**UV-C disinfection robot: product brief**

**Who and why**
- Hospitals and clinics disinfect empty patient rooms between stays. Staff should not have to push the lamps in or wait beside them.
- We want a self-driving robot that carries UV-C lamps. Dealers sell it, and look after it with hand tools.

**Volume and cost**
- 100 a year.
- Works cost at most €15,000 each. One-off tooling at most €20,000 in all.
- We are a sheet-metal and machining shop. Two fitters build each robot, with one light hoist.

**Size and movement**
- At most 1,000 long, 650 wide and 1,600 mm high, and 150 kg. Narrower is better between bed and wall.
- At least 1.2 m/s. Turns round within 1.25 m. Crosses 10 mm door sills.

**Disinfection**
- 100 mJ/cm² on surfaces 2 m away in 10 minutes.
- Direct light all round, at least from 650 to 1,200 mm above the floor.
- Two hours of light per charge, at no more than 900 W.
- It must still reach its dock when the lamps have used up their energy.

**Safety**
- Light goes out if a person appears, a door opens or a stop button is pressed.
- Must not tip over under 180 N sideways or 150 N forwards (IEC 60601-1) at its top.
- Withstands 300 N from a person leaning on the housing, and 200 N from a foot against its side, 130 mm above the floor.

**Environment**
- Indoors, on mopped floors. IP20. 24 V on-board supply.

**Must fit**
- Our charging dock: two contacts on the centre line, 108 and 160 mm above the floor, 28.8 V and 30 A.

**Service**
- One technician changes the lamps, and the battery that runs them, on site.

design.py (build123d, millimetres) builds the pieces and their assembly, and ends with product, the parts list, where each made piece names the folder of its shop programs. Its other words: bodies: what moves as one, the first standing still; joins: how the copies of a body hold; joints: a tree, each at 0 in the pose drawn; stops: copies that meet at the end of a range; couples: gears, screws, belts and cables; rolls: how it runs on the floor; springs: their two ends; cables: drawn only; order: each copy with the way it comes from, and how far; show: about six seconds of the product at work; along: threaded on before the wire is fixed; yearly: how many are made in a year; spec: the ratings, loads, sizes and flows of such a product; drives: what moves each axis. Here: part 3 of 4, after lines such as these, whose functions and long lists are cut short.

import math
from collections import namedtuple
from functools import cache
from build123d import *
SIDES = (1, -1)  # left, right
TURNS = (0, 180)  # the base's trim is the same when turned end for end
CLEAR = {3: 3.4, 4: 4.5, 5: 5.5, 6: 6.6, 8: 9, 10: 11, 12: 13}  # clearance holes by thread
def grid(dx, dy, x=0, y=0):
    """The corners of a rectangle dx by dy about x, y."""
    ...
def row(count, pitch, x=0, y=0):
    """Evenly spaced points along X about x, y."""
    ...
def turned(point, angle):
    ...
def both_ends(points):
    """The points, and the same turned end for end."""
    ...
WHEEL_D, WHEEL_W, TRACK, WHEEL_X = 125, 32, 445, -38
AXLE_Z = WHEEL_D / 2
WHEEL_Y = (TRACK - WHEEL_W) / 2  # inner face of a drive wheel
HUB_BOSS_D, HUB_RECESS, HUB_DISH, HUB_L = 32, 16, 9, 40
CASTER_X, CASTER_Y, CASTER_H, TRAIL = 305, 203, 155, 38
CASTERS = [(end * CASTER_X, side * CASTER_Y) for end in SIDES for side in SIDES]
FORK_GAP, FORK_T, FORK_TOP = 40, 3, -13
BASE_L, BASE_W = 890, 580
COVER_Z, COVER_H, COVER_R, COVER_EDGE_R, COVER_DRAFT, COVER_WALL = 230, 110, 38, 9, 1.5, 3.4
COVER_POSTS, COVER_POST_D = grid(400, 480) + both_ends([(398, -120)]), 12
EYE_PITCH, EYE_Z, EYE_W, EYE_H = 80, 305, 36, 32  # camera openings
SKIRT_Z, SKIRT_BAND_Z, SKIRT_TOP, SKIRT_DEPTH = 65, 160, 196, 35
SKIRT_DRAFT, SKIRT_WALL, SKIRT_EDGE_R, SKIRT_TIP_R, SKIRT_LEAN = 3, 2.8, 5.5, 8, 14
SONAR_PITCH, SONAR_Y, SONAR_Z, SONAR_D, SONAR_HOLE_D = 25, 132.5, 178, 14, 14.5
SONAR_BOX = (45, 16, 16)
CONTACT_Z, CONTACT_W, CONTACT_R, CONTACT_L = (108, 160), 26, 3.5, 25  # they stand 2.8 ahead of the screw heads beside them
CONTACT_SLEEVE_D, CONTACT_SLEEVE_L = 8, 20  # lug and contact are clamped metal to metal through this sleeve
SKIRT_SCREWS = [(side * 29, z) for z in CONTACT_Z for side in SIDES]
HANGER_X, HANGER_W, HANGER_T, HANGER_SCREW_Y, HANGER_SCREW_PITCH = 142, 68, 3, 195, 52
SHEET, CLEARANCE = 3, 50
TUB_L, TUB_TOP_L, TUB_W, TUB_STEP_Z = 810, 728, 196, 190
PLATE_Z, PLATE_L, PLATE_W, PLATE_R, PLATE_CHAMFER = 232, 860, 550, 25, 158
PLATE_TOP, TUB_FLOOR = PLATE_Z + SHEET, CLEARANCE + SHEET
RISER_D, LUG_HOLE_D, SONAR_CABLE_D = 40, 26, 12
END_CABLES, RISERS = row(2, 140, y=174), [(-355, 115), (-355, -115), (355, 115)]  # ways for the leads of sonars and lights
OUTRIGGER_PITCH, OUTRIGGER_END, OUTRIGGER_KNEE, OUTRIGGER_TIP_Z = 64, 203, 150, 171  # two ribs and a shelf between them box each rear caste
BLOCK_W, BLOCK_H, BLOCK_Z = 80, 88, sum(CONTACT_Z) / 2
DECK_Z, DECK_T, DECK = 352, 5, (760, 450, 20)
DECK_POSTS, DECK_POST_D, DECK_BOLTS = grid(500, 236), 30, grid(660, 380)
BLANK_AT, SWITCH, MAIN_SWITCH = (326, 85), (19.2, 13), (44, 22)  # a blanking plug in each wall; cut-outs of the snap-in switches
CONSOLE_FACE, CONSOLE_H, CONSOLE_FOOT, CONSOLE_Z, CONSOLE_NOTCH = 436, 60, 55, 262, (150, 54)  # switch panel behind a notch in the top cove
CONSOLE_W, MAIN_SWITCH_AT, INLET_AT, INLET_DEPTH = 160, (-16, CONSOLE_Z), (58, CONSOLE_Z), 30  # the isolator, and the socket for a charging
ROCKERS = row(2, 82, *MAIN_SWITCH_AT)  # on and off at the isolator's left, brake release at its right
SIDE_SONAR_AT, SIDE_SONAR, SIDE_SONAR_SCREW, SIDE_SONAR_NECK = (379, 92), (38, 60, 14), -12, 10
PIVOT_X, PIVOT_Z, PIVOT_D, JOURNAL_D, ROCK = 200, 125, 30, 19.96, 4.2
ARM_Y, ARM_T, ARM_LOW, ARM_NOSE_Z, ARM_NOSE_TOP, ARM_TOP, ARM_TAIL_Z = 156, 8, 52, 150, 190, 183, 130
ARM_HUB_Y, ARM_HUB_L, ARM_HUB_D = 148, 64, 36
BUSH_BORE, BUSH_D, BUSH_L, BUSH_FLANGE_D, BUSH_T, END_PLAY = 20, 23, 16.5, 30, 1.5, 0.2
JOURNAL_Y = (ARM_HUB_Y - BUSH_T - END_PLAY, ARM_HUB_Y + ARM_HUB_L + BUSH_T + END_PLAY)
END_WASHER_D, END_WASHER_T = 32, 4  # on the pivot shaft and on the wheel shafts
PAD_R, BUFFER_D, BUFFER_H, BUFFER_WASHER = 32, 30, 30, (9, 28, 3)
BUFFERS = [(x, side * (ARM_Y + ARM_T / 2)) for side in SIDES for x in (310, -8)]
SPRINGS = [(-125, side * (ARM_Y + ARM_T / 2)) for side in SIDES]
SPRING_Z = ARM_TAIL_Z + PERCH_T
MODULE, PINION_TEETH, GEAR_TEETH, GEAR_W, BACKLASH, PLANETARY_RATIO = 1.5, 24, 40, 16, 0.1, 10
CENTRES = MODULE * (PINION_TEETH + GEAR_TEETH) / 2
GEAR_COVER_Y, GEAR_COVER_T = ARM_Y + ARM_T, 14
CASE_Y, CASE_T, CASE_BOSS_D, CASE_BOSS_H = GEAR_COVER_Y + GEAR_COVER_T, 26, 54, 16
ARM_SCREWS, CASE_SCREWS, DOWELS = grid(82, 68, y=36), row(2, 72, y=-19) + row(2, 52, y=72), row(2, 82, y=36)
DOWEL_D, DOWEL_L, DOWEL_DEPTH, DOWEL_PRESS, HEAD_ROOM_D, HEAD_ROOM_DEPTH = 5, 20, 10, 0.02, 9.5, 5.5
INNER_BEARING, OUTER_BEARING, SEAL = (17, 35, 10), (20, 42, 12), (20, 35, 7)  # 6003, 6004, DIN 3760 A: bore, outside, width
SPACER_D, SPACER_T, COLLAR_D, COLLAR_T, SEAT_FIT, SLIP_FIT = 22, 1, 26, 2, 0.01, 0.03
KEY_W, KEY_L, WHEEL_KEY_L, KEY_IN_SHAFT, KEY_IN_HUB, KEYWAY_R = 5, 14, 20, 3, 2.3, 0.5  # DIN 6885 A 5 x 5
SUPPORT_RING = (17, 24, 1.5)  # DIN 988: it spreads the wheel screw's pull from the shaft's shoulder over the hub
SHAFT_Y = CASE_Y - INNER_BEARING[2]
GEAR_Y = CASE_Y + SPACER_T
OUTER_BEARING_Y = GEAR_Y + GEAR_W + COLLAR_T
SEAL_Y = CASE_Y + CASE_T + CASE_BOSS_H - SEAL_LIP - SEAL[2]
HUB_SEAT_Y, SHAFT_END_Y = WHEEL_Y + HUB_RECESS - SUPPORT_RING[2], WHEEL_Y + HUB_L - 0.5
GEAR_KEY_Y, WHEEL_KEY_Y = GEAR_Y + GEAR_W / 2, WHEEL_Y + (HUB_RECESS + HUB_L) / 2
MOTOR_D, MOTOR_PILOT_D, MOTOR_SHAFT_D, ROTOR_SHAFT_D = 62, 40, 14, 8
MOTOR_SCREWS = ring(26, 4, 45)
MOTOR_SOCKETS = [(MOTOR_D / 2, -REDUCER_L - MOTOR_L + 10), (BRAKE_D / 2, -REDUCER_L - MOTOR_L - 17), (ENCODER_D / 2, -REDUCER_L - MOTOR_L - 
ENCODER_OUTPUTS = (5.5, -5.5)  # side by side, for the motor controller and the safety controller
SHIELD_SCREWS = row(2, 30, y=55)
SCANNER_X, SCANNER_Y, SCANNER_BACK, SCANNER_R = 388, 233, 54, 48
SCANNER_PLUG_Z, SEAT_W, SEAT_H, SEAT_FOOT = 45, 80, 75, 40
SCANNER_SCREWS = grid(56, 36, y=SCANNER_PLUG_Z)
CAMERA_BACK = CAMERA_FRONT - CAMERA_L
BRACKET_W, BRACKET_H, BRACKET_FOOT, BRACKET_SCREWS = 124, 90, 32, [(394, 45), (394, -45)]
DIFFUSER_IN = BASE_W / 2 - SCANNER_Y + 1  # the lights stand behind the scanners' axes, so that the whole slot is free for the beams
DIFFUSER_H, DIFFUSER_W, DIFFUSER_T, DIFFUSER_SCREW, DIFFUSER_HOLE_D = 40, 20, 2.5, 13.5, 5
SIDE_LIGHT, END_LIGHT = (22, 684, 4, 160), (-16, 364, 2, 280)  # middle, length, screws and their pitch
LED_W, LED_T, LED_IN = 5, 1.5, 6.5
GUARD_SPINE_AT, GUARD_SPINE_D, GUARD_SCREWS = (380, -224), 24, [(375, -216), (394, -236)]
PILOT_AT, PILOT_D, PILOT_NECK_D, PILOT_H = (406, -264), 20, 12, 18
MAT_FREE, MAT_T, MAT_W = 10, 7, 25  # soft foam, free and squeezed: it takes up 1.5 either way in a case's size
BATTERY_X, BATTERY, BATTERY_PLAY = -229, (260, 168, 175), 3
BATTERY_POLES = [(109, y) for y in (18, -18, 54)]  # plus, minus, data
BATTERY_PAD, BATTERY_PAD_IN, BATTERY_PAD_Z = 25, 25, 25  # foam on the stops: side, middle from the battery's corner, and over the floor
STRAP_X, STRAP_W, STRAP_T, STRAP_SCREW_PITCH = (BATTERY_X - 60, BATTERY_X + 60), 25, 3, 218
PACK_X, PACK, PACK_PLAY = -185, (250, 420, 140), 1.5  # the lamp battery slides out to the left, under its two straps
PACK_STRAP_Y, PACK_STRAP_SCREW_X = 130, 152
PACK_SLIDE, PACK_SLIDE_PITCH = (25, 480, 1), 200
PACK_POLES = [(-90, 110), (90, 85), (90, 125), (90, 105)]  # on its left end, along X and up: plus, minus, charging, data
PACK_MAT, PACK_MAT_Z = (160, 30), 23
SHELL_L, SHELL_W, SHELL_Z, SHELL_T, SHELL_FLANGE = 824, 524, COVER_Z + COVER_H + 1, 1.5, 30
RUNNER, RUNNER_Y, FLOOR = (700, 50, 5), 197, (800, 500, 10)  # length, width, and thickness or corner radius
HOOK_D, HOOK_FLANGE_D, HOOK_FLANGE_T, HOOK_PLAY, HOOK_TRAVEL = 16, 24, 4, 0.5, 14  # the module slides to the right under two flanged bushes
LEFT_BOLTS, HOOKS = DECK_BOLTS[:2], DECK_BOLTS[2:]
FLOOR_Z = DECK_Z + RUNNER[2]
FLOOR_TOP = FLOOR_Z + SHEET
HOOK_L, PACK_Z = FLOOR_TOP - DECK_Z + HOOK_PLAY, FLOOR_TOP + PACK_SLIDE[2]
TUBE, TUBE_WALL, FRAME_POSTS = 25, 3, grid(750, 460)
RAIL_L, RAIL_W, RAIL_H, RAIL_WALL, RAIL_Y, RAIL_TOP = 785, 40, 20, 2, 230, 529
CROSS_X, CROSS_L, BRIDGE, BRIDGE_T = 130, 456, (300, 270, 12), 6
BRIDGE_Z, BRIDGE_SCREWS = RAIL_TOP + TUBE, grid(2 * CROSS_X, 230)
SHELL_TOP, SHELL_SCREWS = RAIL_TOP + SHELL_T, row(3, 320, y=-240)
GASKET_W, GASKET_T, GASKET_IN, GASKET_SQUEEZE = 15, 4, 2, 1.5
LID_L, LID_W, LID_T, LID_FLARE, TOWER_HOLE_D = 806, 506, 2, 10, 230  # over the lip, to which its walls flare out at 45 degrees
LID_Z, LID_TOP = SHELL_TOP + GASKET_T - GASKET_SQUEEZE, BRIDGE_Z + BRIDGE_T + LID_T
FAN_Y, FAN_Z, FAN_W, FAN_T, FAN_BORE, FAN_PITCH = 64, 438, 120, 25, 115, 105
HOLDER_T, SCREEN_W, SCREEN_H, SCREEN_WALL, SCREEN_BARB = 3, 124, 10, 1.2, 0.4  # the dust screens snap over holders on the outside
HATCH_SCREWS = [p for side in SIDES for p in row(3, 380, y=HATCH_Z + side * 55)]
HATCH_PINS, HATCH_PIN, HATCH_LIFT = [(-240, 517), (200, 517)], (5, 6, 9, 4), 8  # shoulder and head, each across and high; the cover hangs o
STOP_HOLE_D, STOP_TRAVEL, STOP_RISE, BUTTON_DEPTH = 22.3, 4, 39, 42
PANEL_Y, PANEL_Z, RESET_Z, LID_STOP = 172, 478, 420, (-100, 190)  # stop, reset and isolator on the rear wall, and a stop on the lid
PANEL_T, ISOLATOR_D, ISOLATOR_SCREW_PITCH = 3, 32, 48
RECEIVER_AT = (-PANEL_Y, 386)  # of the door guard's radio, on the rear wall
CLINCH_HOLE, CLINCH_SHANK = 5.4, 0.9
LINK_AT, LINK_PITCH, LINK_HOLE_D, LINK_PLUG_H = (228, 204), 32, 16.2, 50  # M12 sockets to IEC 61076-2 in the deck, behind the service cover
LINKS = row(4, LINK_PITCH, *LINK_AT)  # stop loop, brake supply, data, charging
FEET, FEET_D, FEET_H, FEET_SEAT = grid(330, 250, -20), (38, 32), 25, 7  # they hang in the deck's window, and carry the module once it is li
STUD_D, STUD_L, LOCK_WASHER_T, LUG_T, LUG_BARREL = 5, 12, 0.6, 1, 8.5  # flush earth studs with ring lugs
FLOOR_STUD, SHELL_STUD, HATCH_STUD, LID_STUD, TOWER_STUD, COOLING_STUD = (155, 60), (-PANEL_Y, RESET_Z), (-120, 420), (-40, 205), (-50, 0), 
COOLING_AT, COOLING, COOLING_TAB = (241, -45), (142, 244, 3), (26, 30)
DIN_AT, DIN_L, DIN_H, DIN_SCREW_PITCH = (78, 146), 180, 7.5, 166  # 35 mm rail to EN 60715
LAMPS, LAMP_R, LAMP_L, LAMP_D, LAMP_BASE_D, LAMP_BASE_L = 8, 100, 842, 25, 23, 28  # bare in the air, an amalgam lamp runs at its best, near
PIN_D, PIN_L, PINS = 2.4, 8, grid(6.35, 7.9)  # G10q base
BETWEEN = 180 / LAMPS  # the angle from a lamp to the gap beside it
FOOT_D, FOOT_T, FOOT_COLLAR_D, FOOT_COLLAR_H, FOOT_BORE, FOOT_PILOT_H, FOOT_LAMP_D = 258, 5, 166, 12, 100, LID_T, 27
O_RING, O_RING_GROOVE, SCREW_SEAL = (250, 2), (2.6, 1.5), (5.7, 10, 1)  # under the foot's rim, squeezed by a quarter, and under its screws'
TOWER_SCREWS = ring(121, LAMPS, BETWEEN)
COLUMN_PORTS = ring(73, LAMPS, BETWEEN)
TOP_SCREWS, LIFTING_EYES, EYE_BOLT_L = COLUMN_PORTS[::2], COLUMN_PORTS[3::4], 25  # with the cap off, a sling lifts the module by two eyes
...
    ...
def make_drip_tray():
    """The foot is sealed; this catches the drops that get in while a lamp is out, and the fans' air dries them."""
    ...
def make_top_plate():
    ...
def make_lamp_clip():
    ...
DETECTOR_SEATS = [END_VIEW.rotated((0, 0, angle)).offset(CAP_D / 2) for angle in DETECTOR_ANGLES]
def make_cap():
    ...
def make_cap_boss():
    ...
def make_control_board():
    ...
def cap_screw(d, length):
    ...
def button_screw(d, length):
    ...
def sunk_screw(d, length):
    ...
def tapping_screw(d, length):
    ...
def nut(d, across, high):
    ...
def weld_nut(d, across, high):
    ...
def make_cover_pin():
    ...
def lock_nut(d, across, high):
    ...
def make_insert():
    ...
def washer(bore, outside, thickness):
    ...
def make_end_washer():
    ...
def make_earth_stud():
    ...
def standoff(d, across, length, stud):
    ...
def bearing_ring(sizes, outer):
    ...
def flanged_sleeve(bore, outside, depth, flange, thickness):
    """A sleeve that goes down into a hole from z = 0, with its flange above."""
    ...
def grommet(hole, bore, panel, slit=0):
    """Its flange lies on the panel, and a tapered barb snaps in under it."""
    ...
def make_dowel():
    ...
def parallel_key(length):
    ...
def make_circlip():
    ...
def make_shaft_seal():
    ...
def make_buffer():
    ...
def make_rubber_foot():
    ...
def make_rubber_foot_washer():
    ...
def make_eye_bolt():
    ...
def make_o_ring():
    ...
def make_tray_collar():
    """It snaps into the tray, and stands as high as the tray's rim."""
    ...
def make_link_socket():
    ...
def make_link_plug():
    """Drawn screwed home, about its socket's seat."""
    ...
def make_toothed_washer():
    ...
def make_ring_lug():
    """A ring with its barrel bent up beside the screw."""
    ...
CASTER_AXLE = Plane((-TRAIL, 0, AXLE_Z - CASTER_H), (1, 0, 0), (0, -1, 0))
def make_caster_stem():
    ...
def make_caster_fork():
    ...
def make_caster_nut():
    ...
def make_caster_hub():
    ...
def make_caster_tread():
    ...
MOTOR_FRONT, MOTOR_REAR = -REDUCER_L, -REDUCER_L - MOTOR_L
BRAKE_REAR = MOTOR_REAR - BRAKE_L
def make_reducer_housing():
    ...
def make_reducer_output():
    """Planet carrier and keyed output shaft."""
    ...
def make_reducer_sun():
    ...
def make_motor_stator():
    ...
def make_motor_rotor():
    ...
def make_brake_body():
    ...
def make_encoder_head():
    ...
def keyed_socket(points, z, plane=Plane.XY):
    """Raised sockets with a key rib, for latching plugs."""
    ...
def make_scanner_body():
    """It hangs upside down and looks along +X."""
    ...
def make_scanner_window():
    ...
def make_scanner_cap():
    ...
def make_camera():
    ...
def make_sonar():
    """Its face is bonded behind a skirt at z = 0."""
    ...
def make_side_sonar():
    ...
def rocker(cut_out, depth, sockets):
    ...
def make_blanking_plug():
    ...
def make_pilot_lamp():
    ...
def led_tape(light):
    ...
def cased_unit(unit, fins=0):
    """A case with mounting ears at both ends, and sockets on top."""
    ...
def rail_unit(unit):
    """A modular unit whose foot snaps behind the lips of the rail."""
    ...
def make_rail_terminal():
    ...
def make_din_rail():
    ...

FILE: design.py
def make_battery():
    with BuildPart() as battery:
        slab(*BATTERY[:2], 0, BATTERY[2], 6)
        keyed_socket(BATTERY_POLES, BATTERY[2])
        slab(90, 20, BATTERY[2], BATTERY[2] + 18)  # carrying strap
        slab(84, 20, BATTERY[2], BATTERY[2] + 16, mode=CUT)
    return battery.part


def make_lamp_pack():
    left_end = SIDE_VIEW.rotated((0, 0, 180)).offset(PACK[1] / 2)
    with BuildPart() as pack:
        slab(PACK[0], PACK[2], -PACK[1] / 2, PACK[1] / 2, 4, [(0, PACK[2] / 2)], SIDE_VIEW)
        keyed_socket([(-x, z) for x, z in PACK_POLES], 0, left_end)
        slab(120, 12, 0, 36, 4, [(0, 85)], left_end)  # handle
        slab(100, 12, 0, 28, 0, [(0, 85)], left_end, CUT)
    return pack.part


def make_battery_pad():
    with BuildPart() as pad:
        slab(BATTERY_PAD, BATTERY_PAD, 0, MAT_FREE)
    return pad.part


def make_pack_slide():
    with BuildPart() as strip:
        slab(*PACK_SLIDE[:2], 0, PACK_SLIDE[2])
    return strip.part


def make_fan():
    with BuildPart() as fan:
        for z in (0, FAN_T - 4):
            slab(FAN_W, FAN_W, z, z + 4, 6)
        rod(FAN_W - 1, 0, FAN_T)
        rod(11, 0, FAN_T, grid(FAN_PITCH, FAN_PITCH))  # closed corners
        holes(FAN_BORE, 0, FAN_T)
        holes(4.3, 0, FAN_T, grid(FAN_PITCH, FAN_PITCH))
        rod(42, 1, FAN_T)
        slab(FAN_W - 2, 5, FAN_T - 3, FAN_T)  # struts
        slab(5, FAN_W - 2, FAN_T - 3, FAN_T)
        with Locations(*[Rot(0, 0, 360 * k / 7) * Location((37.5, 0, 11), (35, 0, 0)) for k in range(7)]):  # blades
            Box(35, 28, 1.5)
    return fan.part


def make_screen_holder():
    with BuildPart() as holder:
        slab(FAN_W, FAN_W, 0, HOLDER_T, 6)
        slab(FAN_W + 2 * SCREEN_BARB + 0.4, FAN_W / 2, HOLDER_T / 2, HOLDER_T)  # ledges for the screen's barbs
        holes(FAN_BORE, 0, HOLDER_T)
        holes(CLEAR[5] + 0.3, 0, HOLDER_T, grid(FAN_PITCH, FAN_PITCH))
    return holder.part


def make_dust_screen():
    """It pulls off by hand to be washed."""
    inside, face = SCREEN_W - 2 * SCREEN_WALL, SCREEN_H - SCREEN_WALL
    with BuildPart() as screen:
        slab(SCREEN_W, SCREEN_W, 0, SCREEN_H, 7)
        slab(inside, inside, 0, face, 7 - SCREEN_WALL, mode=CUT)
        holes(FAN_BORE - 3, face, SCREEN_H)
        slab(2, FAN_W - 2, face, SCREEN_H)  # ribs; the mesh on them is left undrawn
        slab(FAN_W - 2, 2, face, SCREEN_H)
        for side in SIDES:
            prism([(side * inside / 2, 0), (side * inside / 2, HOLDER_T / 2), (side * (FAN_W / 2 + 0.2), HOLDER_T / 2)], -FAN_W / 8, FAN_W / 8, 0, SIDE_VIEW)
    return screen.part


# Panel parts: they seat on the wall's outside at z = 0

def make_button_body():
    with BuildPart() as body:
        rod(30, 0, 11)
        rod(22, -14, 0)
        rod(19, -BUTTON_DEPTH, -14)  # contact cartridge
        holes(18.2, 6 - STOP_TRAVEL, 11)
        slab(9, 9, -BUTTON_DEPTH, 4 - BUTTON_DEPTH, 1, mode=CUT)
    return body.part


def make_stop_head():
    with BuildPart() as head:
        rod(40, 20, STOP_RISE)
        fillet(head.edges().group_by(Axis.Z)[-1], 8)
        rod(18, 6, 20)
    return head.part


def make_reset_head():
    with BuildPart() as head:
        rod(18, 6, 11)
    return head.part


def make_receiver():
    with BuildPart() as receiver:
        rod(30, 0, 14)
        fillet(receiver.edges().group_by(Axis.Z)[-1], 6)
        rod(22, -14, 0)
        rod(19, -BUTTON_DEPTH, -14)
        slab(9, 9, -BUTTON_DEPTH, 4 - BUTTON_DEPTH, 1, mode=CUT)
    return receiver.part


def make_charging_socket():
    with BuildPart() as socket:
        rod(28, 0, 4)
        rod(22, -14, 0)
        rod(19, -INLET_DEPTH, -14)
        holes(16, -10, 4)
        rod(3, -10, 0, row(2, 7))  # pins
        slab(2, 2, -10, 4, 0, [(0, 8)])  # key
        slab(9, 9, -INLET_DEPTH, 4 - INLET_DEPTH, 1, mode=CUT)
    return socket.part


def make_isolator():
    with BuildPart() as switch:
        slab(ISOLATOR_SCREW_PITCH + 12, 44, 0, PANEL_T, 6)
        holes(CLEAR[4], 0, PANEL_T, row(2, ISOLATOR_SCREW_PITCH))
        rod(ISOLATOR_D, -36, 0)
        rod(32, PANEL_T, 12)
        slab(10, 40, 12, 26, 4)  # grip
        slab(9, 9, -36, -32, 1, [(0, 7), (0, -7)], mode=CUT)
    return switch.part


# Lamps and their fittings

def make_lamp_socket():
    with BuildPart() as socket:
        rod(SOCKET_D, 0, SOCKET_H)
        slab(9, SOCKET_SCREW_PITCH + 9, 0, SOCKET_EAR_T, 4)
        holes(PIN_D, SOCKET_H - PIN_L - 1, SOCKET_H, PINS)
        holes(CLEAR[3], 0, SOCKET_EAR_T, [(0, side * SOCKET_SCREW_PITCH / 2) for side in SIDES])
        holes(6, 0, 3)
    return socket.part


def make_lamp():
    with BuildPart() as lamp:
        rod(LAMP_BASE_D, 0, LAMP_L)
        rod(LAMP_D, LAMP_BASE_L, LAMP_L - LAMP_BASE_L)
        rod(PIN_D, -PIN_L, 0, PINS)
    return lamp.part


def make_foot_grommet():
    """Its thin lip closes on the lamp's base with under 1 N, below the glass's shoulder, from which drops fall outside it."""
    r, bore, lip, panel = FOOT_LAMP_D / 2, LAMP_BASE_D / 2 + 0.5, LAMP_BASE_D / 2 - 0.2, FOOT_PILOT_H + FOOT_T
    with BuildPart() as body:
        spun([(bore, -3), (r - 0.5, -3), (r + 0.6, 0), (r, 0), (r, panel), (r + 2.5, panel), (r + 2, panel + 1.5), (bore + 0.6, panel + 2), (lip + 0.6, panel + 4.5), (lip, panel + 4.5), (bore, panel + 1.5)])
    return body.part


def make_detector():
    """It seats on the cap's wall at z = 0, and its white lens looks along +Z."""
    with BuildPart() as detector:
        rod(DETECTOR_D + 3, 0, 3)
        fillet(detector.edges().group_by(Axis.Z)[-1], 2.5)
        rod(DETECTOR_D, -DETECTOR_L, 0)
        holes(5, -DETECTOR_L, 4 - DETECTOR_L)
    return detector.part


def make_lamp_pad():
    """Drawn as it sits, squeezed between clip and lamp."""
    with BuildPart() as pad:
        rod(LAMP_PAD[0], PAD_SQUEEZE - LAMP_PAD[1], 0)
    return pad.part


# Places

ENDS = [Rot(0, 0, angle) for angle in TURNS]
ROUND = [Rot(0, 0, 2 * BETWEEN * k) for k in range(LAMPS)]
OVER = Rot(180, 0, 0)

REAR_WALL = ENDS[1] * END_VIEW.offset(SHELL_L / 2).location
LEFT_WALL = ENDS[1] * SIDE_VIEW.offset(SHELL_W / 2).location
# Earth studs of floor, shell, service cover, lid, tower and cooling plate: the flush head's place, and the sheet's thickness
EARTH_STUDS = [(Pos(*FLOOR_STUD, FLOOR_Z), SHEET), (REAR_WALL * Pos(*SHELL_STUD) * OVER, SHELL_T), (LEFT_WALL * Pos(*HATCH_STUD, SHELL_T) * OVER, SHELL_T),
               (Pos(*LID_STUD, LID_TOP) * OVER, LID_T), (Pos(*TOWER_STUD, SOCKET_Z - LAMP_PLATE_T), LAMP_PLATE_T), (Pos(*COOLING_STUD, FLOOR_TOP) * Rot(0, 0, 90), COOLING[2])]
# The lid's stop button, the rear one and the reset button: the seat, and the sheet's thickness
BUTTONS = [(Pos(*LID_STOP, LID_TOP), LID_T), *[(REAR_WALL * Pos(*p), SHELL_T) for p in REAR_BUTTONS]]
RECEIVER, INLET = (REAR_WALL * Pos(*RECEIVER_AT), SHELL_T), (ENDS[1] * END_VIEW.offset(CONSOLE_FACE).location * Pos(*INLET_AT), SHEET)
DETECTORS = [Pos(0, 0, CAP_Z + DETECTOR_Z) * seat.location for seat in DETECTOR_SEATS]
DETECTOR_NUT_DEPTH = CAP_D / 2 - math.sqrt((CAP_D / 2 - CAP_T) ** 2 - DETECTOR_NUT[0] ** 2 / 3)  # its corners bear on the hollow wall
# Four pads on each battery stop, two on its back and one on each leg; Z points at the battery
BATTERY_PADS = [Pos(BATTERY_X, 0, TUB_FLOOR + BATTERY_PAD_Z) * end * Location((BATTERY[0] / 2 + dx, side * (BATTERY[1] / 2 + dy), 0), (0, 0, side * turn)) * END_VIEW.location
                for end in ENDS for side in SIDES for dx, dy, turn in ((MAT_T, -BATTERY_PAD_IN, 180), (-BATTERY_PAD_IN, MAT_T, -90))]
HEAD_SUNK = 0.08  # a countersunk head seats this far under the face
SCANNERS = [end * Location((SCANNER_X, SCANNER_Y, 0), (0, 0, 45)) for end in ENDS]
LIGHTS = [[end * Pos(SIDE_LIGHT[0], DIFFUSER_IN - BASE_W / 2, PLATE_Z) for end in ENDS],
          [end * Location((BASE_L / 2 - DIFFUSER_IN, END_LIGHT[0], PLATE_Z), (0, 0, 90)) for end in ENDS]]
CASTER_SEATS = [Pos(x, y, CASTER_H) for x, y in CASTERS]
CASTER_LEDGES = [Pos(x, y, CASTER_H + ARM_T) for x, y in CASTERS]
HALF_TOOTH = Rot(0, 0, 180 / PINION_TEETH)


def on(z, points=((0, 0),)):
    return [Pos(x, y, z) for x, y in points]


def under(z, points):
    return [place * OVER for place in on(z, points)]


def at_ends(x, points=((0, 0),), ends=ENDS):
    """Places that face outward at the front and the rear; the points are across and up."""
    return [end * END_VIEW.offset(x).location * Pos(*p) for end in ends for p in points]


def at_sides(y, x=WHEEL_X, z=AXLE_Z, points=((0, 0),)):
    """Places that face outward on the left and the right, by default on the wheels' axis."""
    return [Plane((x, side * y, z), (-side, 0, 0), (0, side, 0)).location * Pos(*p) for side in SIDES for p in points]


def keys_at(y):
    return [p * Location((INNER_BEARING[0] / 2 - KEY_IN_SHAFT, 0, 0), (0, 90, 0)) for p in at_sides(y)]


def on_pivot(y):
    return at_sides(y, PIVOT_X, PIVOT_Z)


def on_motor(y=GEAR_COVER_Y, points=((0, 0),)):
    return at_sides(y, WHEEL_X, AXLE_Z + CENTRES, points)


def on_walls(point):
    """Places that face outward on the chassis' left and right wall."""
    return [SIDE_VIEW.offset(-TUB_W / 2).location * Pos(*point) * OVER, SIDE_VIEW.offset(TUB_W / 2).location * Pos(*point)]


def mirrored_plates(y, thickness):
    """Places of a plate that is drawn in side view, with its outer face at y on the left and the right."""
    return [SIDE_VIEW.offset(-y).location, SIDE_VIEW.offset(y - thickness).location]


def stand(*units):
    return [Location(unit.at, (0, 0, unit.turn)) for unit in units]


def ear_screws(*units):
    return [place for unit in units for place in on(unit.at[2] + EAR_T, unit_screws(unit))]


def on_studs(height):
    return [place * Pos(0, 0, thickness + height) for place, thickness in EARTH_STUDS]


def copies(piece, *places):
    return [place * piece for group in places for place in group]


if __name__ == "__main__":
    intakes = [REAR_WALL * Pos(side * FAN_Y, FAN_Z) for side in SIDES]
    buttons = [place for place, _ in BUTTONS]
    pack_stops = [Location((*at, FLOOR_TOP), (0, 0, turn)) for at, turn in PACK_STOPS]
    contacts = at_ends(TUB_L / 2, [(0, z) for z in CONTACT_Z], ENDS[:1])
    boards = [Location(at, (0, 0, turn)) for at, turn in BOARDS]
    lamps = [turn * Pos(LAMP_R, 0) for turn in ROUND]
    assembly = Compound(children=[
        Pos() * make_tub(),  # Tub-1
        *copies(make_side_wall(), mirrored_plates(TUB_W / 2, SHEET)),  # Side wall
        SIDE_VIEW.location * Pos(PIVOT_X, PIVOT_Z) * make_pivot_shaft(),  # Pivot shaft-1
        *copies(make_outrigger(), [Pos(x, y) * place for place in at_ends(-ARM_T / 2) for x, y in row(2, OUTRIGGER_PITCH, -CASTER_X)]),  # Outrigger
        *copies(make_outrigger_pad(), [CASTER_SEATS[2], CASTER_SEATS[3] * ENDS[1]]),  # Outrigger pad
        *copies(make_battery_stop(), [Pos(BATTERY_X, 0, TUB_FLOOR) * end for end in ENDS]),  # Battery stop
        Pos(0, 0, PLATE_Z) * make_chassis_plate(),  # Chassis plate-1
        *copies(weld_nut(5, 10, 4), under(PLATE_Z, PLATE_NUTS), under(FLOOR_Z, FLOOR_NUTS)),  # Small weld nut
        *copies(washer(*BUFFER_WASHER), under(PLATE_Z, BUFFERS)),  # Buffer washer
        *copies(make_buffer(), on(PLATE_Z - BUFFER_WASHER[2], BUFFERS)),  # Buffer
        *copies(lock_nut(8, 13, 6.8), on(PLATE_TOP, BUFFERS)),  # Buffer nut
        *copies(make_arm_plate(), mirrored_plates(ARM_Y + ARM_T, ARM_T)),  # Arm plate
        *copies(make_arm_hub(), on_pivot(ARM_HUB_Y)),  # Arm hub
        *copies(make_caster_pad(), [CASTER_SEATS[0], CASTER_LEDGES[1] * OVER]),  # Caster pad
        *copies(make_spring_seat(), on(ARM_TAIL_Z, SPRINGS), under(PLATE_Z, SPRINGS)),  # Spring seat
        *copies(make_traction_spring(), on(SPRING_Z, SPRINGS)),  # Traction spring
        *copies(flanged_sleeve(BUSH_BORE, BUSH_D, BUSH_L - BUSH_T, BUSH_FLANGE_D, BUSH_T), [p * OVER for p in on_pivot(ARM_HUB_Y)], on_pivot(ARM_HUB_Y + ARM_HUB_L)),  # Pivot bush
        *copies(make_end_washer(), on_pivot(JOURNAL_Y[1])),  # Pivot washer
        *copies(sunk_screw(6, 20), on_pivot(JOURNAL_Y[1] + END_WASHER_T - HEAD_SUNK)),  # Pivot screw
        *copies(make_gear_cover(), at_sides(GEAR_COVER_Y)),  # Gear cover
        *copies(make_gear_case(), at_sides(CASE_Y)),  # Gear case
        *copies(make_dowel(), at_sides(CASE_Y - DOWEL_DEPTH, points=DOWELS)),  # Dowel
        *copies(cap_screw(5, 30), at_sides(CASE_Y + CASE_T - HEAD_ROOM_DEPTH, points=CASE_SCREWS)),  # Case screw
        *copies(cap_screw(6, 20), [p * OVER for p in at_sides(ARM_Y, points=ARM_SCREWS)]),  # Arm screw
        *copies(make_motor_shield(), on_motor(ARM_Y)),  # Motor shield
        *copies(cap_screw(4, 12), on_motor(GEAR_COVER_Y, SHIELD_SCREWS)),  # Shield screw
        *copies(bearing_ring(INNER_BEARING, True), at_sides(SHAFT_Y)),  # Cover bearing outer ring
        *copies(bearing_ring(INNER_BEARING, False), at_sides(SHAFT_Y)),  # Cover bearing inner ring
        *copies(bearing_ring(OUTER_BEARING, True), at_sides(OUTER_BEARING_Y)),  # Wheel bearing outer ring
        *copies(bearing_ring(OUTER_BEARING, False), at_sides(OUTER_BEARING_Y)),  # Wheel bearing inner ring
        *copies(make_shaft_seal(), at_sides(SEAL_Y)),  # Shaft seal
        *copies(make_wheel_shaft(), at_sides(SHAFT_Y)),  # Wheel shaft
        *copies(parallel_key(KEY_L), keys_at(GEAR_KEY_Y)),  # Key
        *copies(parallel_key(WHEEL_KEY_L), keys_at(WHEEL_KEY_Y)),  # Wheel key
        *copies(washer(SUPPORT_RING[0] + 0.1, *SUPPORT_RING[1:]), at_sides(HUB_SEAT_Y)),  # Support ring
        *copies(washer(INNER_BEARING[0] + 0.1, SPACER_D, SPACER_T), at_sides(CASE_Y)),  # Shim
        *copies(make_wheel_gear(), at_sides(GEAR_Y)),  # Wheel gear
        *copies(make_wheel_hub(), at_sides(WHEEL_Y)),  # Wheel hub
        *copies(make_tyre(), at_sides(WHEEL_Y)),  # Tyre
        *copies(make_end_washer(), at_sides(WHEEL_Y + HUB_L)),  # Wheel washer
        *copies(sunk_screw(6, 20), at_sides(WHEEL_Y + HUB_L + END_WASHER_T - HEAD_SUNK)),  # Wheel screw
        *copies(make_reducer_housing(), on_motor()),  # Reducer housing
        *copies(make_reducer_output(), [p * HALF_TOOTH for p in on_motor()]),  # Reducer output
        *copies(make_reducer_sun(), on_motor()),  # Reducer sun
        *copies(make_motor_stator(), on_motor()),  # Motor stator
        *copies(make_motor_rotor(), on_motor()),  # Motor rotor
        *copies(make_brake_body(), on_motor()),  # Brake body
        *copies(washer(ROTOR_SHAFT_D, 42, 5.6), on_motor(GEAR_COVER_Y + MOTOR_REAR - 5.8)),  # Brake disc
        *copies(make_encoder_head(), on_motor()),  # Encoder head
        *copies(washer(ROTOR_SHAFT_D, 20, 5), on_motor(GEAR_COVER_Y + BRAKE_REAR - 8)),  # Encoder ring
        *copies(cap_screw(5, 16), on_motor(CASE_Y - HEAD_ROOM_DEPTH, MOTOR_SCREWS)),  # Motor screw
        *copies(make_pinion(), [p * HALF_TOOTH for p in on_motor(GEAR_Y)]),  # Pinion
        *copies(make_circlip(), on_motor(GEAR_Y + GEAR_W + 0.05)),  # Circlip
        *copies(make_caster_stem(), CASTER_SEATS),  # Caster stem
        *copies(make_caster_fork(), CASTER_SEATS),  # Caster fork
        *copies(make_caster_nut(), [p * CASTER_AXLE.location * (OVER if k < 2 else Pos()) * Pos(0, 0, FORK_GAP / 2 + FORK_T) for k, p in enumerate(CASTER_SEATS)]),  # Caster axle nut
        *copies(make_caster_hub(), [p * CASTER_AXLE.location for p in CASTER_SEATS]),  # Caster hub
        *copies(make_caster_tread(), [p * CASTER_AXLE.location for p in CASTER_SEATS]),  # Caster tread
        *copies(washer(13, 24, 2.5), CASTER_LEDGES),  # Stem washer
        *copies(lock_nut(12, 18, 10.8), [p * Pos(0, 0, 2.5) for p in CASTER_LEDGES]),  # Stem nut
        *copies(make_deck_post(), on(PLATE_TOP, DECK_POSTS)),  # Deck post
        *copies(cap_screw(8, 20), under(PLATE_Z, DECK_POSTS)),  # Deck post screw
        Pos(0, 0, DECK_Z - DECK_T) * make_deck(),  # Deck-1
        *copies(weld_nut(10, 17, 8), under(DECK_Z - DECK_T, DECK_BOLTS)),  # Weld nut
        *copies(button_screw(8, 20), on(DECK_Z, DECK_POSTS)),  # Deck screw
        *copies(make_link_socket(), on(DECK_Z, LINKS)),  # Link socket
        *copies(nut(16, 19, 3), under(DECK_Z - DECK_T, LINKS)),  # Link nut
        *copies(make_link_plug(), on(DECK_Z, LINKS)),  # Link plug
        *copies(make_cover_post(), on(PLATE_TOP, COVER_POSTS)),  # Cover post
        *copies(cap_screw(5, 12), under(PLATE_Z, COVER_POSTS)),  # Cover post screw
        Pos(0, 0, COVER_Z) * make_top_cover(),  # Top cover-1
        *copies(washer(5.3, 15, 1), on(COVER_Z + COVER_H, COVER_POSTS)),  # Cover washer
        *copies(button_screw(5, 12), on(COVER_Z + COVER_H + 1, COVER_POSTS)),  # Cover screw
        *copies(make_side_skirt(), [end * SIDE_VIEW.offset(BASE_W / 2 - SKIRT_DEPTH).location for end in ENDS]),  # Side skirt
        *copies(make_skirt_hanger(), [end * Pos(side * HANGER_X, 0) * ENDS[1] for end in ENDS for side in SIDES]),  # Skirt hanger
        *copies(cap_screw(4, 8), under(PLATE_Z - HANGER_T, HANGER_SCREWS)),  # Hanger screw
        at_ends(BASE_L / 2 - SKIRT_DEPTH)[0] * make_front_skirt(),  # Front skirt-1
        at_ends(BASE_L / 2 - SKIRT_DEPTH)[1] * make_rear_skirt(),  # Rear skirt-1
        *copies(make_skirt_block(), at_ends(TUB_L / 2, [(0, BLOCK_Z)])),  # Skirt block
        *copies(button_screw(4, 45), at_ends(BASE_L / 2, SKIRT_SCREWS)),  # Skirt screw
        *copies(make_charging_contact(), [p * Pos(0, 0, CONTACT_SLEEVE_L) for p in contacts]),  # Charging contact
        *copies(washer(5.3, CONTACT_SLEEVE_D, CONTACT_SLEEVE_L), contacts),  # Contact sleeve
        *copies(make_ring_lug(), [p * OVER for p in contacts]),  # Ring lug
        *copies(cap_screw(5, 30), [p * OVER * Pos(0, 0, LUG_T) for p in contacts]),  # Contact screw
        *copies(make_sonar(), at_ends(BASE_L / 2 - SKIRT_WALL, row(2, 2 * SONAR_Y, y=SONAR_Z))),  # Sonar
        *copies(make_side_sonar(), on_walls(SIDE_SONAR_AT)),  # Side sonar
        *copies(button_screw(4, 20), [p * Pos(SIDE_SONAR_SCREW, 0, SIDE_SONAR[2]) for p in on_walls(SIDE_SONAR_AT)]),  # Sonar screw
        *copies(make_blanking_plug(), on_walls(BLANK_AT)),  # Blanking plug
        *copies(make_corner_guard(), ENDS),  # Corner guard
        *copies(make_insert(), on(PLATE_Z, both_ends(GUARD_SCREWS))),  # Guard insert
        *copies(cap_screw(4, 10), on(PLATE_TOP, both_ends(GUARD_SCREWS))),  # Guard screw
        *copies(make_pilot_lamp(), on(PLATE_Z, both_ends([PILOT_AT]))),  # Pilot lamp
        *copies(make_side_diffuser(), LIGHTS[0]),  # Side diffuser
        *copies(make_end_diffuser(), LIGHTS[1]),  # End diffuser
        *copies(led_tape(SIDE_LIGHT), LIGHTS[0]),  # Side LED tape
        *copies(led_tape(END_LIGHT), LIGHTS[1]),  # End LED tape
        *copies(button_screw(4, 6), under(PLATE_Z - DIFFUSER_T, SIDE_LIGHT_SCREWS + END_LIGHT_SCREWS)),  # Diffuser screw
        *copies(make_scanner_body(), SCANNERS),  # Scanner body
        *copies(make_scanner_window(), SCANNERS),  # Scanner window
        *copies(make_scanner_cap(), SCANNERS),  # Scanner cap
        *copies(make_scanner_seat(), [p * Pos(0, 0, PLATE_TOP) for p in SCANNERS]),  # Scanner seat
        *copies(cap_screw(5, 10), [p * Location((-SCANNER_BACK - SHEET, y, PLATE_TOP + z), (0, -90, 0)) for p in SCANNERS for y, z in SCANNER_SCREWS]),  # Scanner screw
        Pos(0, 0, PLATE_TOP) * make_camera_bracket(),  # Camera bracket-1
        ENDS[1] * Pos(0, 0, PLATE_TOP) * make_switch_panel(),  # Switch panel-1
        *copies(rocker(SWITCH, 16, 1), at_ends(CONSOLE_FACE, ROCKERS, ENDS[1:])),  # Rocker switch
        at_ends(CONSOLE_FACE, [MAIN_SWITCH_AT])[1] * rocker(MAIN_SWITCH, 40, 2),  # Base isolator-1
        INLET[0] * make_charging_socket(),  # Charging socket-1
        *copies(cap_screw(5, 12), on(PLATE_TOP + SHEET, SEAT_HOLES + both_ends(BRACKET_SCREWS))),  # Bracket screw
        *copies(make_camera(), at_ends(CAMERA_BACK, row(2, EYE_PITCH, y=EYE_Z), ENDS[:1])),  # Camera
        *copies(cap_screw(3, 8), [p * OVER for p in at_ends(CAMERA_BACK - SHEET, placed(CAMERA_SCREWS, (0, PLATE_TOP), 0), ENDS[:1])]),  # Camera screw
        Pos(BATTERY_X, 0, TUB_FLOOR) * make_battery_mat(),  # Battery mat-1
        *copies(make_battery_pad(), BATTERY_PADS),  # Battery pad
        Pos(BATTERY_X, 0, TUB_FLOOR + MAT_T) * make_battery(),  # Base battery-1
        *copies(make_battery_strap(), on(PLATE_TOP, [(x, 0) for x in STRAP_X])),  # Battery strap
        *copies(cap_screw(5, 10), on(PLATE_TOP + STRAP_T, STRAP_SCREWS), on(FLOOR_TOP + STRAP_T, PACK_SCREWS), on(FLOOR_TOP + SHEET, PACK_STOP_HOLES)),  # Strap screw
        Pos(WHEEL_X, 0, PLATE_Z) * grommet(RISER_D, RISER_D - 3, SHEET, 4),  # Riser grommet-1
        *copies(grommet(SONAR_CABLE_D, SONAR_CABLE_D - 3, SHEET, 4), at_ends(TUB_L / 2 - SHEET, END_CABLES, ENDS[:1]), on(PLATE_Z, RISERS)),  # Lead bushing
        *copies(cased_unit(DRIVER), stand(DRIVER)),  # Motor controller
        *copies(cased_unit(CONTACTORS[0]), stand(*CONTACTORS)),  # Drive contactor
        *copies(cased_unit(FUSE), stand(FUSE)),  # Main fuse block
        *copies(cased_unit(CHARGE_DIODE), stand(CHARGE_DIODE)),  # Charge diode
        *copies(cased_unit(PRECHARGE), stand(PRECHARGE)),  # Precharge resistor
        *copies(cased_unit(COMPUTER, 9), stand(COMPUTER)),  # Computer
        *copies(cased_unit(ROUTER), stand(ROUTER)),  # Router
        *copies(cased_unit(SAFETY), stand(SAFETY)),  # Safety controller
        *copies(cased_unit(RELEASE), stand(RELEASE)),  # Brake release relay
        *copies(cap_screw(4, 6), ear_screws(DRIVER, *CONTACTORS, *BASE_UNITS)),  # Base unit screw
        *copies(standoff(3, 5.5, BOARD_STANDOFF, 6), [board * p for board in boards for p in on(0, BOARD_HOLES)]),  # Board standoff
        *copies(make_control_board(), [board * Pos(0, 0, BOARD_STANDOFF) for board in boards]),  # Control board
        *copies(cap_screw(3, 8), [board * p for board in boards for p in on(BOARD_STANDOFF + BOARD_T, BOARD_HOLES)]),  # Board screw
        Pos(0, 0, FLOOR_Z) * make_module_floor(),  # Module floor-1
        *copies(make_runner(), [end * Pos(0, -RUNNER_Y, DECK_Z) for end in ENDS[::-1]]),  # Runner
        *copies(make_frame_post(), [p * Rot(0, 90, 0) for p in on(FLOOR_TOP + POST_L / 2, FRAME_POSTS)]),  # Frame post
        *copies(make_frame_rail(), on(RAIL_TOP - RAIL_H / 2, [(0, -RAIL_Y)]), [ENDS[1] * Pos(0, -RAIL_Y, RAIL_TOP - RAIL_H / 2)]),  # Frame rail
        *copies(make_cross_tube(), [p * Rot(0, 0, 90) for p in on(RAIL_TOP + TUBE / 2, row(2, 2 * CROSS_X))]),  # Cross tube
        *copies(make_shell_boss(), under(RAIL_TOP, both_ends(SHELL_SCREWS))),  # Shell boss
        *copies(make_bridge_boss(), under(BRIDGE_Z, BRIDGE_SCREWS)),  # Bridge boss
        *copies(make_hook_bush(), on(DECK_Z, HOOKS)),  # Hook bush
        *copies(washer(10.5, 20, 2), on(FLOOR_TOP, LEFT_BOLTS)),  # Module washer
        *copies(cap_screw(10, 25), on(FLOOR_TOP + 2, LEFT_BOLTS), on(DECK_Z + HOOK_L + HOOK_FLANGE_T, HOOKS)),  # Module bolt
        *copies(make_rubber_foot(), on(FLOOR_Z, FEET)),  # Rubber foot
        *copies(make_rubber_foot_washer(), on(FLOOR_Z, FEET)),  # Rubber foot washer
        *copies(cap_screw(6, 10), under(FLOOR_Z - FEET_SEAT, FEET)),  # Rubber foot screw
        *copies(make_earth_stud(), [place for place, _ in EARTH_STUDS]),  # Earth stud
        *copies(make_toothed_washer(), on_studs(0)),  # Earth lock washer
        *copies(make_ring_lug(), on_studs(LOCK_WASHER_T)),  # Earth lug
        *copies(lock_nut(5, 8, 4.7), on_studs(LOCK_WASHER_T + LUG_T)),  # Earth nut
        *copies(make_pack_slide(), on(FLOOR_TOP, row(2, PACK_SLIDE_PITCH, PACK_X))),  # Pack slide
        *copies(make_pack_stop(), pack_stops),  # Pack stop
        *copies(make_pack_mat(), [p * END_VIEW.location * Pos(0, PACK_MAT_Z) for p in pack_stops]),  # Pack mat
        Pos(PACK_X, 0, PACK_Z) * make_lamp_pack(),  # Lamp battery-1
        *copies(make_pack_strap(), on(FLOOR_TOP, [(PACK_X, side * PACK_STRAP_Y) for side in SIDES])),  # Pack strap
        *copies(cased_unit(INVERTER, 5), stand(INVERTER)),  # Inverter
        *copies(cased_unit(CHARGER), stand(CHARGER)),  # Charger
        *copies(cased_unit(EARTH_BARS[0]), stand(*EARTH_BARS)),  # Earth bar
        *copies(cap_screw(4, 6), ear_screws(INVERTER, CHARGER, *EARTH_BARS), on(FLOOR_TOP + 1, DIN_SCREWS)),  # Module unit screw
        Pos(*COOLING_AT, FLOOR_TOP) * make_cooling_plate(),  # Cooling plate-1
        *copies(cased_unit(BALLASTS[0]), stand(*BALLASTS)),  # Ballast
        *copies(cap_screw(4, 10), ear_screws(*BALLASTS)),  # Ballast screw
        Pos(*DIN_AT, FLOOR_TOP) * make_din_rail(),  # DIN rail-1
        *copies(rail_unit(CONTROL_FUSE), stand(CONTROL_FUSE)),  # Control fuse

        *copies(rail_unit(LAMP_CONTACTORS[0]), stand(*LAMP_CONTACTORS)),  # Lamp contactor
        *copies(rail_unit(SAFETY_RELAY), stand(SAFETY_RELAY)),  # Safety relay
        *copies(rail_unit(BREAKER), stand(BREAKER)),  # Breaker
        *copies(rail_unit(RAIL_STOP), stand(RAIL_STOP)),  # Rail stop
        *copies(make_rail_terminal(), stand(RAIL_TERMINAL)),  # Rail terminal
        ENDS[0] * make_front_shell(),  # Front shell-1
        ENDS[1] * make_rear_shell(),  # Rear shell-1
        *copies(button_screw(4, 10), on(SHELL_TOP, both_ends(SHELL_SCREWS))),  # Shell screw
        *copies(make_fan(), [p * Pos(0, 0, -SHELL_T) * OVER for p in intakes]),  # Fan
        *copies(make_screen_holder(), intakes),  # Screen holder
        *copies(tapping_screw(5.5, 19), [REAR_WALL * p for p in on(HOLDER_T, FAN_SCREWS)]),  # Fan screw
        *copies(make_dust_screen(), intakes),  # Dust screen
        *copies(make_button_body(), buttons[:2]),  # Stop button body
        *copies(make_stop_head(), buttons[:2]),  # Stop button head
        buttons[2] * make_button_body(),  # Reset button body-1
        buttons[2] * make_reset_head(),  # Reset button head-1
        RECEIVER[0] * make_receiver(),  # Door guard receiver-1
        *copies(nut(22, 26, 5), [place * Pos(0, 0, -thickness - 5) for place, thickness in (*BUTTONS, RECEIVER, INLET)]),  # Stop button nut
        REAR_WALL * Pos(-PANEL_Y, PANEL_Z) * make_isolator(),  # Isolator-1
        LEFT_WALL * make_service_cover(),  # Service cover-1
        *copies(flanged_sleeve(4, CLINCH_HOLE, CLINCH_SHANK, 7.9, 2), [REAR_WALL * p for p in under(-SHELL_T, ISOLATOR_SCREWS)], [LEFT_WALL * p for p in under(-SHELL_T, HATCH_SCREWS + HATCH_PINS)]),  # Clinch nut
        *copies(make_cover_pin(), [LEFT_WALL * p for p in on(CLINCH_SHANK - SHELL_T, HATCH_PINS)]),  # Cover pin
        *copies(button_screw(4, 8), [REAR_WALL * p for p in on(PANEL_T, ISOLATOR_SCREWS)], [LEFT_WALL * p for p in on(SHELL_T, HATCH_SCREWS)]),  # Panel screw
        Pos(0, 0, BRIDGE_Z) * make_bridge_plate(),  # Bridge plate-1
        *copies(sunk_screw(6, 16), on(BRIDGE_Z + BRIDGE_T - HEAD_SUNK, BRIDGE_SCREWS)),  # Bridge screw
        *copies(make_long_gasket(), [end * Pos(0, (SHELL_W - GASKET_W) / 2 - GASKET_IN, SHELL_TOP) for end in ENDS]),  # Long gasket
        *copies(make_short_gasket(), [end * Location(((SHELL_L - GASKET_W) / 2 - GASKET_IN, 0, SHELL_TOP), (0, 0, 90)) for end in ENDS]),  # Short gasket
        Pos() * make_lid(),  # Lid-1
        Pos(0, 0, LID_TOP) * make_tower_foot(),  # Tower foot-1
        *copies(make_foot_grommet(), [Pos(0, 0, LID_TOP - FOOT_PILOT_H) * p for p in lamps]),  # Foot grommet
        Pos(0, 0, LID_TOP + O_RING_GROOVE[1] / 2) * make_o_ring(),  # Foot O-ring-1
        *copies(washer(*SCREW_SEAL), on(LID_TOP + FOOT_T, TOWER_SCREWS)),  # Screw seal
        *copies(button_screw(5, 16), on(LID_TOP + FOOT_T + SCREW_SEAL[2], TOWER_SCREWS)),  # Tower screw
        Pos(0, 0, COLUMN_Z) * make_column(),  # Column-1
        *copies(cap_screw(8, 35), under(LID_TOP - FOOT_PILOT_H, COLUMN_PORTS)),  # Column screw
        Pos(DUCT_X, 0, DUCT_Z + DUCT_L / 2) * make_cable_duct(),  # Cable duct-1
        *copies(standoff(4, 7, HANGER_L, 8), under(SOCKET_Z + HANGER_L, HANGERS)),  # Plate standoff
        Pos(0, 0, SOCKET_Z - LAMP_PLATE_T) * make_socket_plate(),  # Socket plate-1
        *copies(standoff(4, 7, TRAY_DROP, 10), under(SOCKET_Z - LAMP_PLATE_T, HANGERS)),  # Tray standoff
        Pos(0, 0, TRAY_Z) * make_drip_tray(),  # Drip tray-1
        Pos(0, 0, TRAY_Z) * make_tray_collar(),  # Tray collar-1
        *copies(washer(4.3, 9, TRAY_WASHER_T), under(TRAY_Z, HANGERS)),  # Tray washer
        *copies(cap_screw(4, 10), under(TRAY_Z - TRAY_WASHER_T, HANGERS)),  # Tray screw
        *copies(make_lamp_socket(), [Pos(0, 0, SOCKET_Z) * p for p in lamps]),  # Lamp socket
        *copies(cap_screw(3, 8), on(SOCKET_Z + SOCKET_EAR_T, SOCKET_SCREWS)),  # Socket screw
        Pos(0, 0, TOP_PLATE_Z) * make_top_plate(),  # Top plate-1
        *copies(cap_screw(8, 20), on(TOP_PLATE_TOP, TOP_SCREWS)),  # Top plate screw
        *copies(make_eye_bolt(), [p * Rot(0, 0, -BETWEEN) for p in on(TOP_PLATE_TOP, LIFTING_EYES)]),  # Eye bolt
        *copies(grommet(GROMMET_D, GROMMET_BORE, LAMP_PLATE_T), [Pos(0, 0, TOP_PLATE_Z) * p for p in lamps]),  # Lamp grommet
        *copies(make_lamp(), [Pos(0, 0, LAMP_Z) * p for p in lamps]),  # Lamp
        *copies(make_lamp_clip(), [turn * Pos(0, 0, TOP_PLATE_TOP) for turn in ROUND]),  # Lamp clip
        *copies(make_lamp_pad(), [Pos(0, 0, PAD_TOP) * p for p in lamps]),  # Lamp pad
        *copies(cap_screw(4, 6), on(TOP_PLATE_TOP + CLIP_T, CLIP_SCREWS)),  # Clip screw
        *copies(make_detector(), DETECTORS),  # Person detector
        *copies(nut(DETECTOR_D, *DETECTOR_NUT), [p * Pos(0, 0, -DETECTOR_NUT_DEPTH) * OVER for p in DETECTORS]),  # Detector nut
        Pos(0, 0, CAP_Z) * make_cap(),  # Cap-1
        *copies(make_cap_boss(), on(TOP_PLATE_TOP, CAP_BOSSES)),  # Cap boss
        *copies(button_screw(4, 12), under(TOP_PLATE_Z, CAP_BOSSES)),  # Cap screw
    ])


# Wiring

FRAME, ARMS = "frame", ("left arm", "right arm")
LANE_Z, TRAY_LANE_Z, UNDER_TRAY_Z = 514, 519.5, 498  # over the lamp battery, between drip tray and socket plate, and under the tray
RED, BLACK, GREY, ORANGE, EARTH, WHITE = "red rubber", "black rubber", "grey rubber", "orange rubber", "green rubber", "white plastic"


def cable(d, finish, *corners):
    """A cable that rounds each corner at over three diameters; a corner that is not on the frame names its body last."""
    points, bodies = [Vector(c[:3]) for c in corners], [c[3] if len(c) > 3 else FRAME for c in corners]
    ways = [(b - a).normalized() for a, b in zip(points, points[1:])]
    through = [(bodies[0], points[0], ways[0])]
    for body, point, before, after in zip(bodies[1:], points[1:], ways, ways[1:]):
        setback = 3.3 * d * math.tan(math.radians(before.get_angle(after)) / 2)
        through += [(body, point - before * setback, before), (body, point + after * setback, after)]
    through.append((bodies[-1], points[-1], ways[-1]))
    return {"d": d, "finish": finish, "through": [[body, [round(v, 2) for v in point], [round(v, 3) for v in way]] for body, point, way in through]}


def plug(unit, k):
    return (*placed(unit.sockets, unit.at, unit.turn)[k], unit.at[2] + unit.size[2] + 1)


def board_plug(n, point):
    at, turn = BOARDS[n]
    return (*placed([point], at, turn)[0], at[2] + BOARD_STANDOFF + BOARD_T)


def down_to(end, z, *via):
    """Along the level z through the points via, and down into an upright socket."""
    return [*[(x, y, z) for x, y in via], (*end[:2], z), end]


def arch(start, end, z, *via):
    """From one upright socket to another, over the level z."""
    return [start, (*start[:2], z), *down_to(end, z, *via)]


def from_link(k, z):
    """Out of a link's plug above the deck, or of its socket below, and straight on to the level z."""
    return [(*LINKS[k], DECK_Z + (LINK_PLUG_H - 4 if z > DECK_Z else -11)), (*LINKS[k], z)]


def base_cables():
    poles = [(BATTERY_X + x, y, PLATE_TOP + 1) for x, y in BATTERY_POLES]
    power, outputs, inputs = ([board_plug(0, p) for p in group] for group in (BOARD_POWER, BOARD_OUTPUTS, BOARD_INPUTS))
    feed_y, load_y = (-y for y, _ in row(2, MAIN_SWITCH[0] / 2, MAIN_SWITCH_AT[0])[::-1])
    inlet = (INLET_DEPTH - 4 - CONSOLE_FACE, -INLET_AT[0], CONSOLE_Z)
    found = [
        cable(5.5, RED, poles[0], (*poles[0][:2], CONSOLE_Z), (-160, feed_y, CONSOLE_Z), (36 - CONSOLE_FACE, feed_y, CONSOLE_Z)),
        cable(5.5, RED, (36 - CONSOLE_FACE, load_y, CONSOLE_Z), (-370, load_y, CONSOLE_Z), (-330, 30, 284), *down_to(plug(FUSE, 0), 284)),
        cable(5.5, BLACK, *arch(poles[1], plug(FUSE, 1), 292)),
        cable(3, GREY, *arch(poles[2], plug(COMPUTER, 8), 328, (-100, 104))),
        cable(5.5, RED, *arch(plug(FUSE, 4), plug(CONTACTORS[1], 0), 284, (110, 40))),
        cable(5.5, RED, *arch(plug(CONTACTORS[1], 1), plug(CONTACTORS[0], 0), 134)),
        cable(5.5, RED, *arch(plug(CONTACTORS[0], 1), plug(DRIVER, 6), 134)),
        *[cable(2.5, RED, *arch(plug(PRECHARGE, k), plug(CONTACTORS[0], k), 270 - 5 * k)) for k in range(2)],
        cable(5.5, BLACK, *arch(plug(FUSE, 3), plug(DRIVER, 4), 292, (40, -14))),
        cable(5, GREY, *arch(plug(FUSE, 2), power[0], 300)),
        cable(4, GREY, *arch(power[1], plug(ROUTER, 0), 296)),
        cable(4, GREY, *arch(power[2], plug(COMPUTER, 0), 308, (-66, 24))),
        cable(5, GREY, *arch(plug(FUSE, 8), plug(SAFETY, 0), 316)),
        cable(3, GREY, *arch(plug(FUSE, 7), plug(COMPUTER, 7), 298, (20, 104))),
        cable(8, BLACK, *arch(plug(CHARGE_DIODE, 2), plug(FUSE, 9), 304)),
        cable(8, BLACK, inlet, (-370, *inlet[1:]), (-330, -32, 281), (30, -32, 281), *down_to(plug(CHARGE_DIODE, 4), 285)),
        cable(4, GREY, *arch(plug(FUSE, 6), plug(RELEASE, 0), 274, (-82, 80), (-82, -10))),
        cable(4, GREY, *arch(plug(SAFETY, 8), plug(RELEASE, 5), 302)),
        cable(6, GREY, *from_link(0, 306), *down_to(plug(SAFETY, 6), 306, (188, -170))),
        cable(4, GREY, *from_link(1, 288), *down_to(plug(RELEASE, 4), 288, (200, -80), (0, -80))),
        cable(4, GREY, *from_link(2, 322), *down_to(plug(COMPUTER, 2), 322, (80, 170))),
        cable(8, BLACK, *from_link(3, 310), *down_to(plug(CHARGE_DIODE, 3), 310, (290, 150), (290, -26))),
        cable(4, GREY, *arch(board_plug(0, BOARD_LINKS[0]), plug(COMPUTER, 2), 320)),
        cable(5, GREY, *arch(plug(ROUTER, 2), plug(COMPUTER, 1), 314)),
        cable(5, GREY, *arch(plug(ROUTER, 1), plug(SAFETY, 5), 324, (-20, 24))),
        cable(4, GREY, *arch(plug(COMPUTER, 3), plug(DRIVER, 5), 301)),
        cable(4, GREY, *arch(plug(SAFETY, 2), plug(CONTACTORS[0], 2), 316)),
        cable(4, GREY, *arch(plug(SAFETY, 3), plug(CONTACTORS[1], 2), 300, (200, -60))),
    ]
    for k, (side, arm) in enumerate(zip(SIDES, ARMS)):
        motor, brake, encoder = ((WHEEL_X, side * (GEAR_COVER_Y + z), AXLE_Z + CENTRES + r - 5, arm) for r, z in MOTOR_SOCKETS)
        position, speed = ((WHEEL_X + x, *encoder[1:]) for x in ENCODER_OUTPUTS)
        brake_riser, speed_riser = (WHEEL_X + 5, side * 7), (WHEEL_X - 7, side * 5)
        (sonar_y, sonar_z), sonar_x = END_CABLES[1], BASE_L / 2 - SKIRT_WALL - SONAR_BOX[2] + 4
        lug, camera = (TUB_L / 2 - 4, 0, CONTACT_Z[1 - k] - LUG_BARREL), (CAMERA_BACK + 5, side * EYE_PITCH / 2, EYE_Z)
        switch = (12 - CONSOLE_FACE, -ROCKERS[k][0], CONSOLE_Z)
        found += [
            cable(7, ORANGE, motor, (*motor[:2], 172, arm), (80, motor[1], 212), (plug(DRIVER, k)[0], motor[1], 180), plug(DRIVER, k)),
            cable(5, GREY, position, (*position[:2], 156, arm), (80, side * 26, 190), (*plug(DRIVER, 2 + k)[:2], 164), plug(DRIVER, 2 + k)),
            cable(4, GREY, speed, (*speed[:2], 150, arm), (WHEEL_X - 40, side * 9, 182), (*speed_riser, 214), (*speed_riser, 329 - 18 * k), *down_to(plug(SAFETY, 11 - k), 329 - 18 * k)),
            cable(4, BLACK, brake, (*brake[:2], 165, arm), (WHEEL_X + 30, side * 40, 190), (*brake_riser, 214), (*brake_riser, 294 - 6 * k), *down_to(plug(RELEASE, 2 - k), 294 - 6 * k)),
            cable(4.5, (RED, BLACK)[k], lug, (352, *lug[1:]), (352, side * 12, 200), (352, side * 12, 278), *down_to(plug(CHARGE_DIODE, k), 278)),
            cable(4, BLACK, camera, (380, *camera[1:]), (330, side * 20, 322 + 5 * k), *down_to(plug(COMPUTER, 5 - k), 322 + 5 * k)),
            cable(3.5, GREY, switch, (-380, *switch[1:]), (-340, switch[1], 278 + 34 * k), *(down_to(plug(FUSE, 5), 278, (-140, 68)), down_to(plug(RELEASE, 3), 312, (-200, -50)))[k]),
            cable(3, GREY, (SIDE_SONAR_AT[0], side * (TUB_W / 2 - 4), SIDE_SONAR_AT[1]), (SIDE_SONAR_AT[0], side * 62, SIDE_SONAR_AT[1]), (352, side * 62, 170), (352, side * 62, 294 + 3 * k), *down_to(plug(COMPUTER, 6), 294 + 3 * k, (220, 60))),
            cable(3, GREY, (sonar_x, side * SONAR_Y, SONAR_Z), (415, side * SONAR_Y, SONAR_Z), (415, side * sonar_y, sonar_z), (338, side * sonar_y, sonar_z), (338, side * sonar_y, 272 + 5 * k), *down_to(inputs[3 - k], 272 + 5 * k, (290, -56 - 6 * k), (20, -78 - 6 * k))),
            cable(3, GREY, (-sonar_x, side * SONAR_Y, SONAR_Z), (-400, side * SONAR_Y, SONAR_Z), (RISERS[k][0] - 2, RISERS[k][1], SONAR_Z), (RISERS[k][0] - 2, RISERS[k][1], 272 + 18 * k), *down_to(inputs[1 - k], 272 + 18 * k, (-200, -70))),
        ]
    for k, angle in enumerate(TURNS):
        tape_z, inset, (riser_x, riser_y) = PLATE_Z - DIFFUSER_T - LED_T / 2, DIFFUSER_IN + LED_IN, RISERS[2]
        scanner = [(*turned(placed([(-reach, 0)], (SCANNER_X, SCANNER_Y), 45)[0], angle), PLATE_TOP + SCANNER_PLUG_Z) for reach in (SCANNER_BACK - 6, SCANNER_BACK + 50)]
        side_y, end_x = BASE_W / 2 - inset, BASE_L / 2 - inset
        side_tape = [(SIDE_LIGHT[1] / 2 - SIDE_LIGHT[0] - 5, side_y, tape_z), (333, side_y, tape_z), (riser_x - 2, 150, 212), (riser_x - 1, riser_y + 2.5, 212), (riser_x - 1, riser_y + 2.5, 258)]
        end_tape = [(end_x, END_LIGHT[0] + END_LIGHT[1] / 2 - 5, tape_z), (end_x, 178, tape_z), (364, 178, 220), (riser_x - 2, riser_y - 2, 204), (riser_x - 2, riser_y - 2, 254)]
        pilot = [(*PILOT_AT, PLATE_Z + 10), (*PILOT_AT, 264), (230, -218, 264)]
        found += [
            cable(6, BLACK, *scanner, (*turned((215, 150), angle), 316), *down_to(plug(SAFETY, (1, 4)[k]), 316)),
            cable(2, BLACK, *[turned(p, angle) for p in side_tape], *down_to(outputs[2 + k], 258, *[[(215, 70), (215, -215), (-130, -215)], [(-250, -215)]][k])),
            cable(2, BLACK, *[turned(p, angle) for p in end_tape], *down_to(outputs[3 - k], 254, *[[(300, -210), (-120, -210)], [(-290, -165)]][k])),
            cable(3.5, GREY, *[turned(p, angle) for p in pilot], *down_to(outputs[1 - k], 264, *[[(-140, -220)], [(-222, 60), (-222, -170)]][k])),
        ]
    return found


def from_stud(n, clear):
    """Out of an earth lug's barrel, and straight on to the distance clear from its sheet."""
    return [tuple((on_studs(z)[n] * Pos(0, LUG_BARREL)).position) for z in (LOCK_WASHER_T + 4, clear)]
